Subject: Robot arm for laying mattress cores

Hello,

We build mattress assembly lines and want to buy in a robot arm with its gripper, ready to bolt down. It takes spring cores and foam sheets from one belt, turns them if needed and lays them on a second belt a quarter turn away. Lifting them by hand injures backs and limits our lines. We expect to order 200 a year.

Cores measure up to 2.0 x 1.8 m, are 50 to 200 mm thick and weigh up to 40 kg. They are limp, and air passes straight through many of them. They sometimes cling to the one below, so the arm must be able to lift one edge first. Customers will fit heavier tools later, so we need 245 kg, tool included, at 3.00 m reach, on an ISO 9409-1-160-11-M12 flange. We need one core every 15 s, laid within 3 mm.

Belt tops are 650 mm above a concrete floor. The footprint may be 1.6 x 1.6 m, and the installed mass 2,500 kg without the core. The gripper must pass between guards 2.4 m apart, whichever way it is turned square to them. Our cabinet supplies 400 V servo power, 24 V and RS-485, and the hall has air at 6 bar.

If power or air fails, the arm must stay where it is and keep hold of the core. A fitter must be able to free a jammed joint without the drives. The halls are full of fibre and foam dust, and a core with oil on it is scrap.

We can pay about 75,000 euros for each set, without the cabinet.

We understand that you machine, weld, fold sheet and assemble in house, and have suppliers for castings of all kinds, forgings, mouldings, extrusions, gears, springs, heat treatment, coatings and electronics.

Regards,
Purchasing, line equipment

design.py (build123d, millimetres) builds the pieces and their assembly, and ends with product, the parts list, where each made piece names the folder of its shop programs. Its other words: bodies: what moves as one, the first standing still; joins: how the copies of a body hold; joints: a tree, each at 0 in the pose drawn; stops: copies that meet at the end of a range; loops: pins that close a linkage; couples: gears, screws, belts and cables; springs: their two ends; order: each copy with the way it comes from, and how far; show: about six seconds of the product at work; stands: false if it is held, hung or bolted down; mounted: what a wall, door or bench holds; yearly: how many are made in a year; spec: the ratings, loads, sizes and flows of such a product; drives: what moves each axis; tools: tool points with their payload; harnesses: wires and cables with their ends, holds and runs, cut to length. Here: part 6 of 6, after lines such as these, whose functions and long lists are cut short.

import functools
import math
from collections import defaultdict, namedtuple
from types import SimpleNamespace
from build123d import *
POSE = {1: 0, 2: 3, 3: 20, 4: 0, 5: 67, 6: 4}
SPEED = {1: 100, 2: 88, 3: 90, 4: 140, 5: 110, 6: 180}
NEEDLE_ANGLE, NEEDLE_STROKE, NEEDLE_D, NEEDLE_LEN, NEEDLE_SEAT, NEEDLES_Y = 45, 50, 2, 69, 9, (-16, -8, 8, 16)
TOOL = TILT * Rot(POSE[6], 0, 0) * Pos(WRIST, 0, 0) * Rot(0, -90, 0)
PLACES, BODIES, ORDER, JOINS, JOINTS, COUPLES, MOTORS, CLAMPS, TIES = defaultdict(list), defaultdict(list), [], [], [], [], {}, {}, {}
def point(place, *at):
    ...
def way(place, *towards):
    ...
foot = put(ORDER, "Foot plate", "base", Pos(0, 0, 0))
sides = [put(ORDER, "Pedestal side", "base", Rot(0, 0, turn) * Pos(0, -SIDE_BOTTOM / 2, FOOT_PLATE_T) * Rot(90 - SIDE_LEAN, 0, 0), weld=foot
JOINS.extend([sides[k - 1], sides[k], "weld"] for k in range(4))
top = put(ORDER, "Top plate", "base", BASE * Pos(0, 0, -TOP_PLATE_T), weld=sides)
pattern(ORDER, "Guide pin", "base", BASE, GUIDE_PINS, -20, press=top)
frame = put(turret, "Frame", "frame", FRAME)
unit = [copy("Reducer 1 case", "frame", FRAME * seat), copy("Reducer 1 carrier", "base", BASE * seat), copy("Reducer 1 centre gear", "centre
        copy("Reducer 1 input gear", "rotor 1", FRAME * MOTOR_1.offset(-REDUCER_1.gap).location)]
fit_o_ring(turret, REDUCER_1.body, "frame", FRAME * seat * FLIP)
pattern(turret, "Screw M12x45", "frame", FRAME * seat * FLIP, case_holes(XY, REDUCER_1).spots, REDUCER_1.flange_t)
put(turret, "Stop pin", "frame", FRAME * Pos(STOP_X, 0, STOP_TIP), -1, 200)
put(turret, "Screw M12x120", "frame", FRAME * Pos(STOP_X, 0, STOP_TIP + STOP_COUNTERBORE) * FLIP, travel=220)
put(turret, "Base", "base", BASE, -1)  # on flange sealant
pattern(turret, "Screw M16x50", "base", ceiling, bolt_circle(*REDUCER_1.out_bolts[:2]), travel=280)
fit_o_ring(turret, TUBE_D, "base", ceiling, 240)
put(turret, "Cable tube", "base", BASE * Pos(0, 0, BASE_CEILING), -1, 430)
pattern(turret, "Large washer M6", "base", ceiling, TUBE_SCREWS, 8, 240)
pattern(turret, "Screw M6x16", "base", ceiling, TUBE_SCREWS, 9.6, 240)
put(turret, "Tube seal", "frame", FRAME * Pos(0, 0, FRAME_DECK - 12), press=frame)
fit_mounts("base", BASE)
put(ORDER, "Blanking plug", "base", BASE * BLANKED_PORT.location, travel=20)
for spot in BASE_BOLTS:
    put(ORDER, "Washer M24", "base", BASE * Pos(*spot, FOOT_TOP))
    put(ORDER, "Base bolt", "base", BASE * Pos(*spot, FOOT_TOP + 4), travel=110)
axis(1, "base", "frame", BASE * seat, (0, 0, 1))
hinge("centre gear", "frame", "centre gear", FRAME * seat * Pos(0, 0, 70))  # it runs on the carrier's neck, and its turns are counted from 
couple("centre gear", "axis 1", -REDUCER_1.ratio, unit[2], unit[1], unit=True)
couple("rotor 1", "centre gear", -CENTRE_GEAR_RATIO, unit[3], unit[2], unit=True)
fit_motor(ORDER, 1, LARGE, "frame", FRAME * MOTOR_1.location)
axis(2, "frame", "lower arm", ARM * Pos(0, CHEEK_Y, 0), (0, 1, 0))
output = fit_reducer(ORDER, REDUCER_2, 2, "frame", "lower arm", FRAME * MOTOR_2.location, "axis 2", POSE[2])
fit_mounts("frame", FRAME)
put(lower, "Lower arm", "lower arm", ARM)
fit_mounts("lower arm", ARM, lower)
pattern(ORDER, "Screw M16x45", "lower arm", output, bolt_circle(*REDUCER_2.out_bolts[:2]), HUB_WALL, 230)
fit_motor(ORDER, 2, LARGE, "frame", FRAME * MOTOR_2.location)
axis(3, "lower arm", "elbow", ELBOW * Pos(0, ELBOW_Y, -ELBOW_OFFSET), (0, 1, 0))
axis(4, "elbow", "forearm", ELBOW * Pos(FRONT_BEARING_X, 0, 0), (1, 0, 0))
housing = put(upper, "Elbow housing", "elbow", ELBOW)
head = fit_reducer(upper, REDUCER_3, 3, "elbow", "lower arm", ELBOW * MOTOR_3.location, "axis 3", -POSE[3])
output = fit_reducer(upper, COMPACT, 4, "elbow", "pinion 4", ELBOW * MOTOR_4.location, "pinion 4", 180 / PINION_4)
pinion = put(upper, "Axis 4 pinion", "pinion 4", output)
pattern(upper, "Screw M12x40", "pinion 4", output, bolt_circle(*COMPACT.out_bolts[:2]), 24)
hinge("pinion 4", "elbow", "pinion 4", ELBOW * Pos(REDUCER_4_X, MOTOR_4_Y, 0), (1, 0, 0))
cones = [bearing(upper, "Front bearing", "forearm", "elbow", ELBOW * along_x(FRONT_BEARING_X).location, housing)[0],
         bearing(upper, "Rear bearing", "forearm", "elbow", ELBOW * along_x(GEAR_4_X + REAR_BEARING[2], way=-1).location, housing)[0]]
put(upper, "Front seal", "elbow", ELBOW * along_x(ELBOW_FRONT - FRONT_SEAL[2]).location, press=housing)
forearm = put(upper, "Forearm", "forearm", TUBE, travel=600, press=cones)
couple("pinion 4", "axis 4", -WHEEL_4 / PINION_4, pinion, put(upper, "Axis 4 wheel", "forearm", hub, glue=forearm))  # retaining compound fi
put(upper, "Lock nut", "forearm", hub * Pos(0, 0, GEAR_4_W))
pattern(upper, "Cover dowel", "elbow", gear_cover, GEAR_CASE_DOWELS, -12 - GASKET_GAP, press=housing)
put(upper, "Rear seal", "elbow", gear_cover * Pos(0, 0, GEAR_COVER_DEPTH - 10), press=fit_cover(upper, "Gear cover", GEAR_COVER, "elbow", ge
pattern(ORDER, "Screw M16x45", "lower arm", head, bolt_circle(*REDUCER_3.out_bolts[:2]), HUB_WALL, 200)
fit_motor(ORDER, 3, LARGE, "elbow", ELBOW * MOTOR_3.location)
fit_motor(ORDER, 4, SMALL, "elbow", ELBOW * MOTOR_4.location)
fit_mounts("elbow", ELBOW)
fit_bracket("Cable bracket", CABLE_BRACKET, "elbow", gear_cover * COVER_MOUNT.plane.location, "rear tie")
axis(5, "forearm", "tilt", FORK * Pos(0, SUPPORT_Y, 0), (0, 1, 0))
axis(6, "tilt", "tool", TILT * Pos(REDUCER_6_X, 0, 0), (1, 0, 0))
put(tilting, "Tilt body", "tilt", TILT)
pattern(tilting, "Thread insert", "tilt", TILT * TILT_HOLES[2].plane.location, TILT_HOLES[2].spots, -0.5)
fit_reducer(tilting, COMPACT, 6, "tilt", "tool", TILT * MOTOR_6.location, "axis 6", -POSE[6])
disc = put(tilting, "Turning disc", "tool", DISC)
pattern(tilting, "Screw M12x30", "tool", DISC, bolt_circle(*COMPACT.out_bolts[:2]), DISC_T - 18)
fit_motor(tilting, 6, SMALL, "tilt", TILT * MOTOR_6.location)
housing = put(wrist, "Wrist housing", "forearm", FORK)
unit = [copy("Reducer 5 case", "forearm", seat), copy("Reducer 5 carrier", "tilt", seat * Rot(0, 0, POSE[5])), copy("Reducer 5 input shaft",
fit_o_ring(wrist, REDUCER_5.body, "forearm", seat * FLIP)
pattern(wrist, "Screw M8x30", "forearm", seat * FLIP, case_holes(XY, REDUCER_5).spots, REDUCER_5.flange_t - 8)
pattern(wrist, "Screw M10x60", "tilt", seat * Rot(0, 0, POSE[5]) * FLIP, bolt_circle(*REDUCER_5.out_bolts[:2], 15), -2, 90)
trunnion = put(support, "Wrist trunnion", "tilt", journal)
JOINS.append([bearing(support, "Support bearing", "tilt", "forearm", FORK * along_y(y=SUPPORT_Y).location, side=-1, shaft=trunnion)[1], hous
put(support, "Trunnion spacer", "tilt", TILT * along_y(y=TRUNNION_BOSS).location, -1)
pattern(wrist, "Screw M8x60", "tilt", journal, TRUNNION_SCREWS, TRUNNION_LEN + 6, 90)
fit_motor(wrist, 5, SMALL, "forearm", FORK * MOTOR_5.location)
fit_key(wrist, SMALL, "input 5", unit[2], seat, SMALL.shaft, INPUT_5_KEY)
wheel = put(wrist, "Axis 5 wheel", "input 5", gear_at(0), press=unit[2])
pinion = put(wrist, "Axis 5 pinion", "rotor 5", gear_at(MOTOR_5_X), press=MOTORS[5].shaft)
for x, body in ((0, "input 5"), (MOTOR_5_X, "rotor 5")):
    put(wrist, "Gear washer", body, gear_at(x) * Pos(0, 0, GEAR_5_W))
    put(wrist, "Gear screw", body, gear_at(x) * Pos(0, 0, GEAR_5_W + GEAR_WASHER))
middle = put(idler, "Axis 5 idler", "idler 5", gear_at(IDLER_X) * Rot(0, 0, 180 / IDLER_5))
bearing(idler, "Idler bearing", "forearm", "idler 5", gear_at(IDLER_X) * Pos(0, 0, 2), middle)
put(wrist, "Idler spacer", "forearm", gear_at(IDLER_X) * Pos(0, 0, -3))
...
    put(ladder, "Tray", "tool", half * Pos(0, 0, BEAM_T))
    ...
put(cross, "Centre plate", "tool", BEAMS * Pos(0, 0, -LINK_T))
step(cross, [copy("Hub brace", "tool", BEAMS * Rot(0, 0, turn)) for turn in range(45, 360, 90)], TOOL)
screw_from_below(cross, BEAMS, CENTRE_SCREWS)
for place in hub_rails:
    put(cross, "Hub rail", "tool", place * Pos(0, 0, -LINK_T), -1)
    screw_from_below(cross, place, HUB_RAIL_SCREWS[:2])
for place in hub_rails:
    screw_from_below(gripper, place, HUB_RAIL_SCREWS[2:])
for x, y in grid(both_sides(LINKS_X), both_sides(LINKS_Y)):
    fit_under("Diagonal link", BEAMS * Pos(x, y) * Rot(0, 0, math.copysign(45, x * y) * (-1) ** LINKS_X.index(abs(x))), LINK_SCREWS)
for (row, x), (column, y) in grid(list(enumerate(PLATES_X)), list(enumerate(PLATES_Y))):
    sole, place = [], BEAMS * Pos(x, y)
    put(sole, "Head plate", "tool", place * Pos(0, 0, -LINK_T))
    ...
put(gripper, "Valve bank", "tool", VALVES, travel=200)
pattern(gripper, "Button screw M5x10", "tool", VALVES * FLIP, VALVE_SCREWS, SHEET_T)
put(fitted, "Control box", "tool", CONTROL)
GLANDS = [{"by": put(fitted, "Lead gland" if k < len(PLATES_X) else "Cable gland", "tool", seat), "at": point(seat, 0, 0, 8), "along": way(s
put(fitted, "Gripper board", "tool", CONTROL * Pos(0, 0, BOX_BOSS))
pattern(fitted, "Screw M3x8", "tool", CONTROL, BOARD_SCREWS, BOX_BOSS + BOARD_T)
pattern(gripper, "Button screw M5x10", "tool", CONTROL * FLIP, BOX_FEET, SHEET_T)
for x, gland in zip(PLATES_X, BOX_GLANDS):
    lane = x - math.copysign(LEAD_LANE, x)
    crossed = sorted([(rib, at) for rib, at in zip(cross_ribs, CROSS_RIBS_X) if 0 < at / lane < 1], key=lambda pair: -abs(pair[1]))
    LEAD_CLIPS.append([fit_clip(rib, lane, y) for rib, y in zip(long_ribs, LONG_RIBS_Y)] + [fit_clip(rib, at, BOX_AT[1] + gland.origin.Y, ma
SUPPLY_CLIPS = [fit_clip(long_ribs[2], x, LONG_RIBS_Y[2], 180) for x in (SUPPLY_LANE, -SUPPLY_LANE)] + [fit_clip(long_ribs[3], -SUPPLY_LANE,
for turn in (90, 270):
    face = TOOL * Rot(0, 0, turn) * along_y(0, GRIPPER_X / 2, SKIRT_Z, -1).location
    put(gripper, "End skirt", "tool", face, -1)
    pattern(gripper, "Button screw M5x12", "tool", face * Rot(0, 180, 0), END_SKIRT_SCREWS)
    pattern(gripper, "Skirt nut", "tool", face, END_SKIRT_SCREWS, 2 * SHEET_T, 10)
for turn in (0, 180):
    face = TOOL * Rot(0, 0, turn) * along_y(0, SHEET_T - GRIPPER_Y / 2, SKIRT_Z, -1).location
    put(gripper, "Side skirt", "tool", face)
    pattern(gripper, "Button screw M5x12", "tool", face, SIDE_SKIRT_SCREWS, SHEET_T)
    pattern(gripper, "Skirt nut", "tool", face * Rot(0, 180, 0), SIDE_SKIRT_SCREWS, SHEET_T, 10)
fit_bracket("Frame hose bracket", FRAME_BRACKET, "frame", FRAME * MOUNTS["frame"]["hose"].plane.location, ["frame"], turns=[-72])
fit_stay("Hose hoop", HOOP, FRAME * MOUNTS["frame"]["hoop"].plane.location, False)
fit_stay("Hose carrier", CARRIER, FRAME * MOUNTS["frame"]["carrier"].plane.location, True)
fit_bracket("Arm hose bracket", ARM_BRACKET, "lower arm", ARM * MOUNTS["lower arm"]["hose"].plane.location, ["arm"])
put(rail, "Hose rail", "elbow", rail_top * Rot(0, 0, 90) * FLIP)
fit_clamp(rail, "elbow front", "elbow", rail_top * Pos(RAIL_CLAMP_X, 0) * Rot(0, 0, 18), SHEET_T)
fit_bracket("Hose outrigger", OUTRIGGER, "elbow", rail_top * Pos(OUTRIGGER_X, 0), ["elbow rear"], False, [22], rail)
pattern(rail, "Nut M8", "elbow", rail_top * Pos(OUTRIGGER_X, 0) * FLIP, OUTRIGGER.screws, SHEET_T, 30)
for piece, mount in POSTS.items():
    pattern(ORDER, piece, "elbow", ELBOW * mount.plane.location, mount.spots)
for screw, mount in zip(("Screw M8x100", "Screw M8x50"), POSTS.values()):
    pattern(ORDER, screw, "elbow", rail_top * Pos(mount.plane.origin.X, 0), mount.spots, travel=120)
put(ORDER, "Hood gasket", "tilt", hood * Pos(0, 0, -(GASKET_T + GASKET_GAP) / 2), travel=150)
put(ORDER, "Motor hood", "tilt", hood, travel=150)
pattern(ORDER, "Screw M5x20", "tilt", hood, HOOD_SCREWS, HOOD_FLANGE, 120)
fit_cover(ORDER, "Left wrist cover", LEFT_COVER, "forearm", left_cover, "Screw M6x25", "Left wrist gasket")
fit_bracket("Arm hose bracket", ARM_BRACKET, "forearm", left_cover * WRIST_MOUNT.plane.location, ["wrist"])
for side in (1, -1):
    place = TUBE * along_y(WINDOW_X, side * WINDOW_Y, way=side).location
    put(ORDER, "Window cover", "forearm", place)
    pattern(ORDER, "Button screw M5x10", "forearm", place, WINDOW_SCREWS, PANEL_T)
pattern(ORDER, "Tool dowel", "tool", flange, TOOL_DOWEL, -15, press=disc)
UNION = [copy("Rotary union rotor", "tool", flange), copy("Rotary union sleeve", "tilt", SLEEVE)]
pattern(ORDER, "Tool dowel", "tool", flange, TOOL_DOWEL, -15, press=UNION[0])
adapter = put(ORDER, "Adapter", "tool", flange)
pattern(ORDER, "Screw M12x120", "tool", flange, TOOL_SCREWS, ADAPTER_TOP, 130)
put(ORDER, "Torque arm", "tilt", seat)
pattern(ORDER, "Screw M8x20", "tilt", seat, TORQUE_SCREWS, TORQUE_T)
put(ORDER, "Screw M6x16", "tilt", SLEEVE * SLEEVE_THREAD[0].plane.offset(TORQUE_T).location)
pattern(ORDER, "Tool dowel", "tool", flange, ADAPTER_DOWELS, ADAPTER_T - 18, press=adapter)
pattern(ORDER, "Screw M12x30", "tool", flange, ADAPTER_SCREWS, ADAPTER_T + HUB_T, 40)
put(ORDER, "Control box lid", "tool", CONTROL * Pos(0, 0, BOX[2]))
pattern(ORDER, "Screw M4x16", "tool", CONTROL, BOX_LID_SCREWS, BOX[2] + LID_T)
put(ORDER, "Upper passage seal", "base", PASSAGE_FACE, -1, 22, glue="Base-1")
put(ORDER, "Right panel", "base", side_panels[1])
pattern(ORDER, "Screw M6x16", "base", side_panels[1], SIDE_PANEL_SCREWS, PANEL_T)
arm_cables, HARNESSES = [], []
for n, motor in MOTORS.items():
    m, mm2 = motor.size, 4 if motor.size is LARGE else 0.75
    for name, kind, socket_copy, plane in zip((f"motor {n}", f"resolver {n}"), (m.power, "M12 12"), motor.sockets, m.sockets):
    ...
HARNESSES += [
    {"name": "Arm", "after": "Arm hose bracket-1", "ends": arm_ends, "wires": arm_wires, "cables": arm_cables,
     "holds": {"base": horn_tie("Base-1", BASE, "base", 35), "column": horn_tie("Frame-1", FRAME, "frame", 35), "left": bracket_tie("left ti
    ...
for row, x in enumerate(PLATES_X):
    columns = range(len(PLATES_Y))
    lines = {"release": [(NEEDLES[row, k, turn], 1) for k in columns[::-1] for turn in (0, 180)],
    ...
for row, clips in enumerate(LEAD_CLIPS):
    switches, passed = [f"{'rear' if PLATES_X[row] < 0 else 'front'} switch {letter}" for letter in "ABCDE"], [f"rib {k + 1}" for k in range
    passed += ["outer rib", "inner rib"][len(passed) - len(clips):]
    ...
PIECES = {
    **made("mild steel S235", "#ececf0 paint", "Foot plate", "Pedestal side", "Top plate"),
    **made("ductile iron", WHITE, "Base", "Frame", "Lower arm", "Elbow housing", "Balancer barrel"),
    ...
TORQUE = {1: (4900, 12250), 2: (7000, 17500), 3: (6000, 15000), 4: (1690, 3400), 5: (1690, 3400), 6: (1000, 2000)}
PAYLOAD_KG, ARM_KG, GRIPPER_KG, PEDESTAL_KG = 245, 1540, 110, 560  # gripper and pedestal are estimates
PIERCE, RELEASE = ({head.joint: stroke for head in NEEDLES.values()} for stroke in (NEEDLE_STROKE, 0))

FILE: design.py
product = {
    "name": "Six-axis mattress robot with needle gripper",
    "yearly": 200,  # an estimate
    "pieces": PIECES,
    "bodies": dict(BODIES),
    "joins": JOINS,
    "joints": JOINTS,
    "stops": [{"joint": head.joint, "at": end, "between": head.cylinder} for head in NEEDLES.values() for end in (0, NEEDLE_STROKE)],
    "loops": [{"between": ["rod", "lower arm"], "at": point(ear), "axis": way(ear)}],
    "couples": COUPLES,
    "springs": [{"copy": f"{name}-1", "from": ["barrel", point(BARREL, 0, 0, SPRING_TOP[name])], "to": ["rod", point(BARREL, 0, 0, z)]} for name, z in SPRING_Z.items()],
    "drives": [*[{"joint": f"axis {n}", "by": [MOTORS[n].stator, MOTORS[n].magnets], "rated": rated, "peak": peak, "speed": SPEED[n], "brake": True} for n, (rated, peak) in TORQUE.items()],
               *[{"joint": head.joint, "by": head.cylinder, "rated": 75, "peak": 104, "speed": 300} for head in NEEDLES.values()]],
    "tools": [{"on": "Turning disc-1", "at": point(TOOL), "payload_kg": PAYLOAD_KG - GRIPPER_KG}],  # the rated 245 kg include the gripper, which is drawn
    "harnesses": HARNESSES,
    "order": ORDER,
    "show": [{"move": {"axis 2": 28, "axis 3": 4, "axis 5": -32}, "seconds": 1.2},
             {"move": PIERCE, "seconds": 0.4},
             {"move": {"axis 2": 18, "axis 3": -20, "axis 5": 2}, "seconds": 1},
             {"move": {"axis 1": 90, "axis 6": 90}, "seconds": 1.5},
             {"move": {"axis 2": 32, "axis 3": -2, "axis 5": -30}, "seconds": 1},
             {"move": RELEASE, "seconds": 0.4},
             {"move": {"axis 2": 20, "axis 3": -20, "axis 4": 15, "axis 5": -10, "axis 6": 0}, "seconds": 1.2},
             {"move": {f"axis {n}": 0 for n in POSE}, "seconds": 1.5}],
    "stands": False,
    "mounted": ["Foot plate-1"],
    "spec": {"grams": 1000 * (ARM_KG + GRIPPER_KG + PEDESTAL_KG), "mates": [["Turning disc-1", "PCD 160"]],
             "loads": [{"on": "Turning disc-1", "newtons": round(9.81 * PAYLOAD_KG), "way": [0, 0, -1], "at": point(TOOL)}]},
}
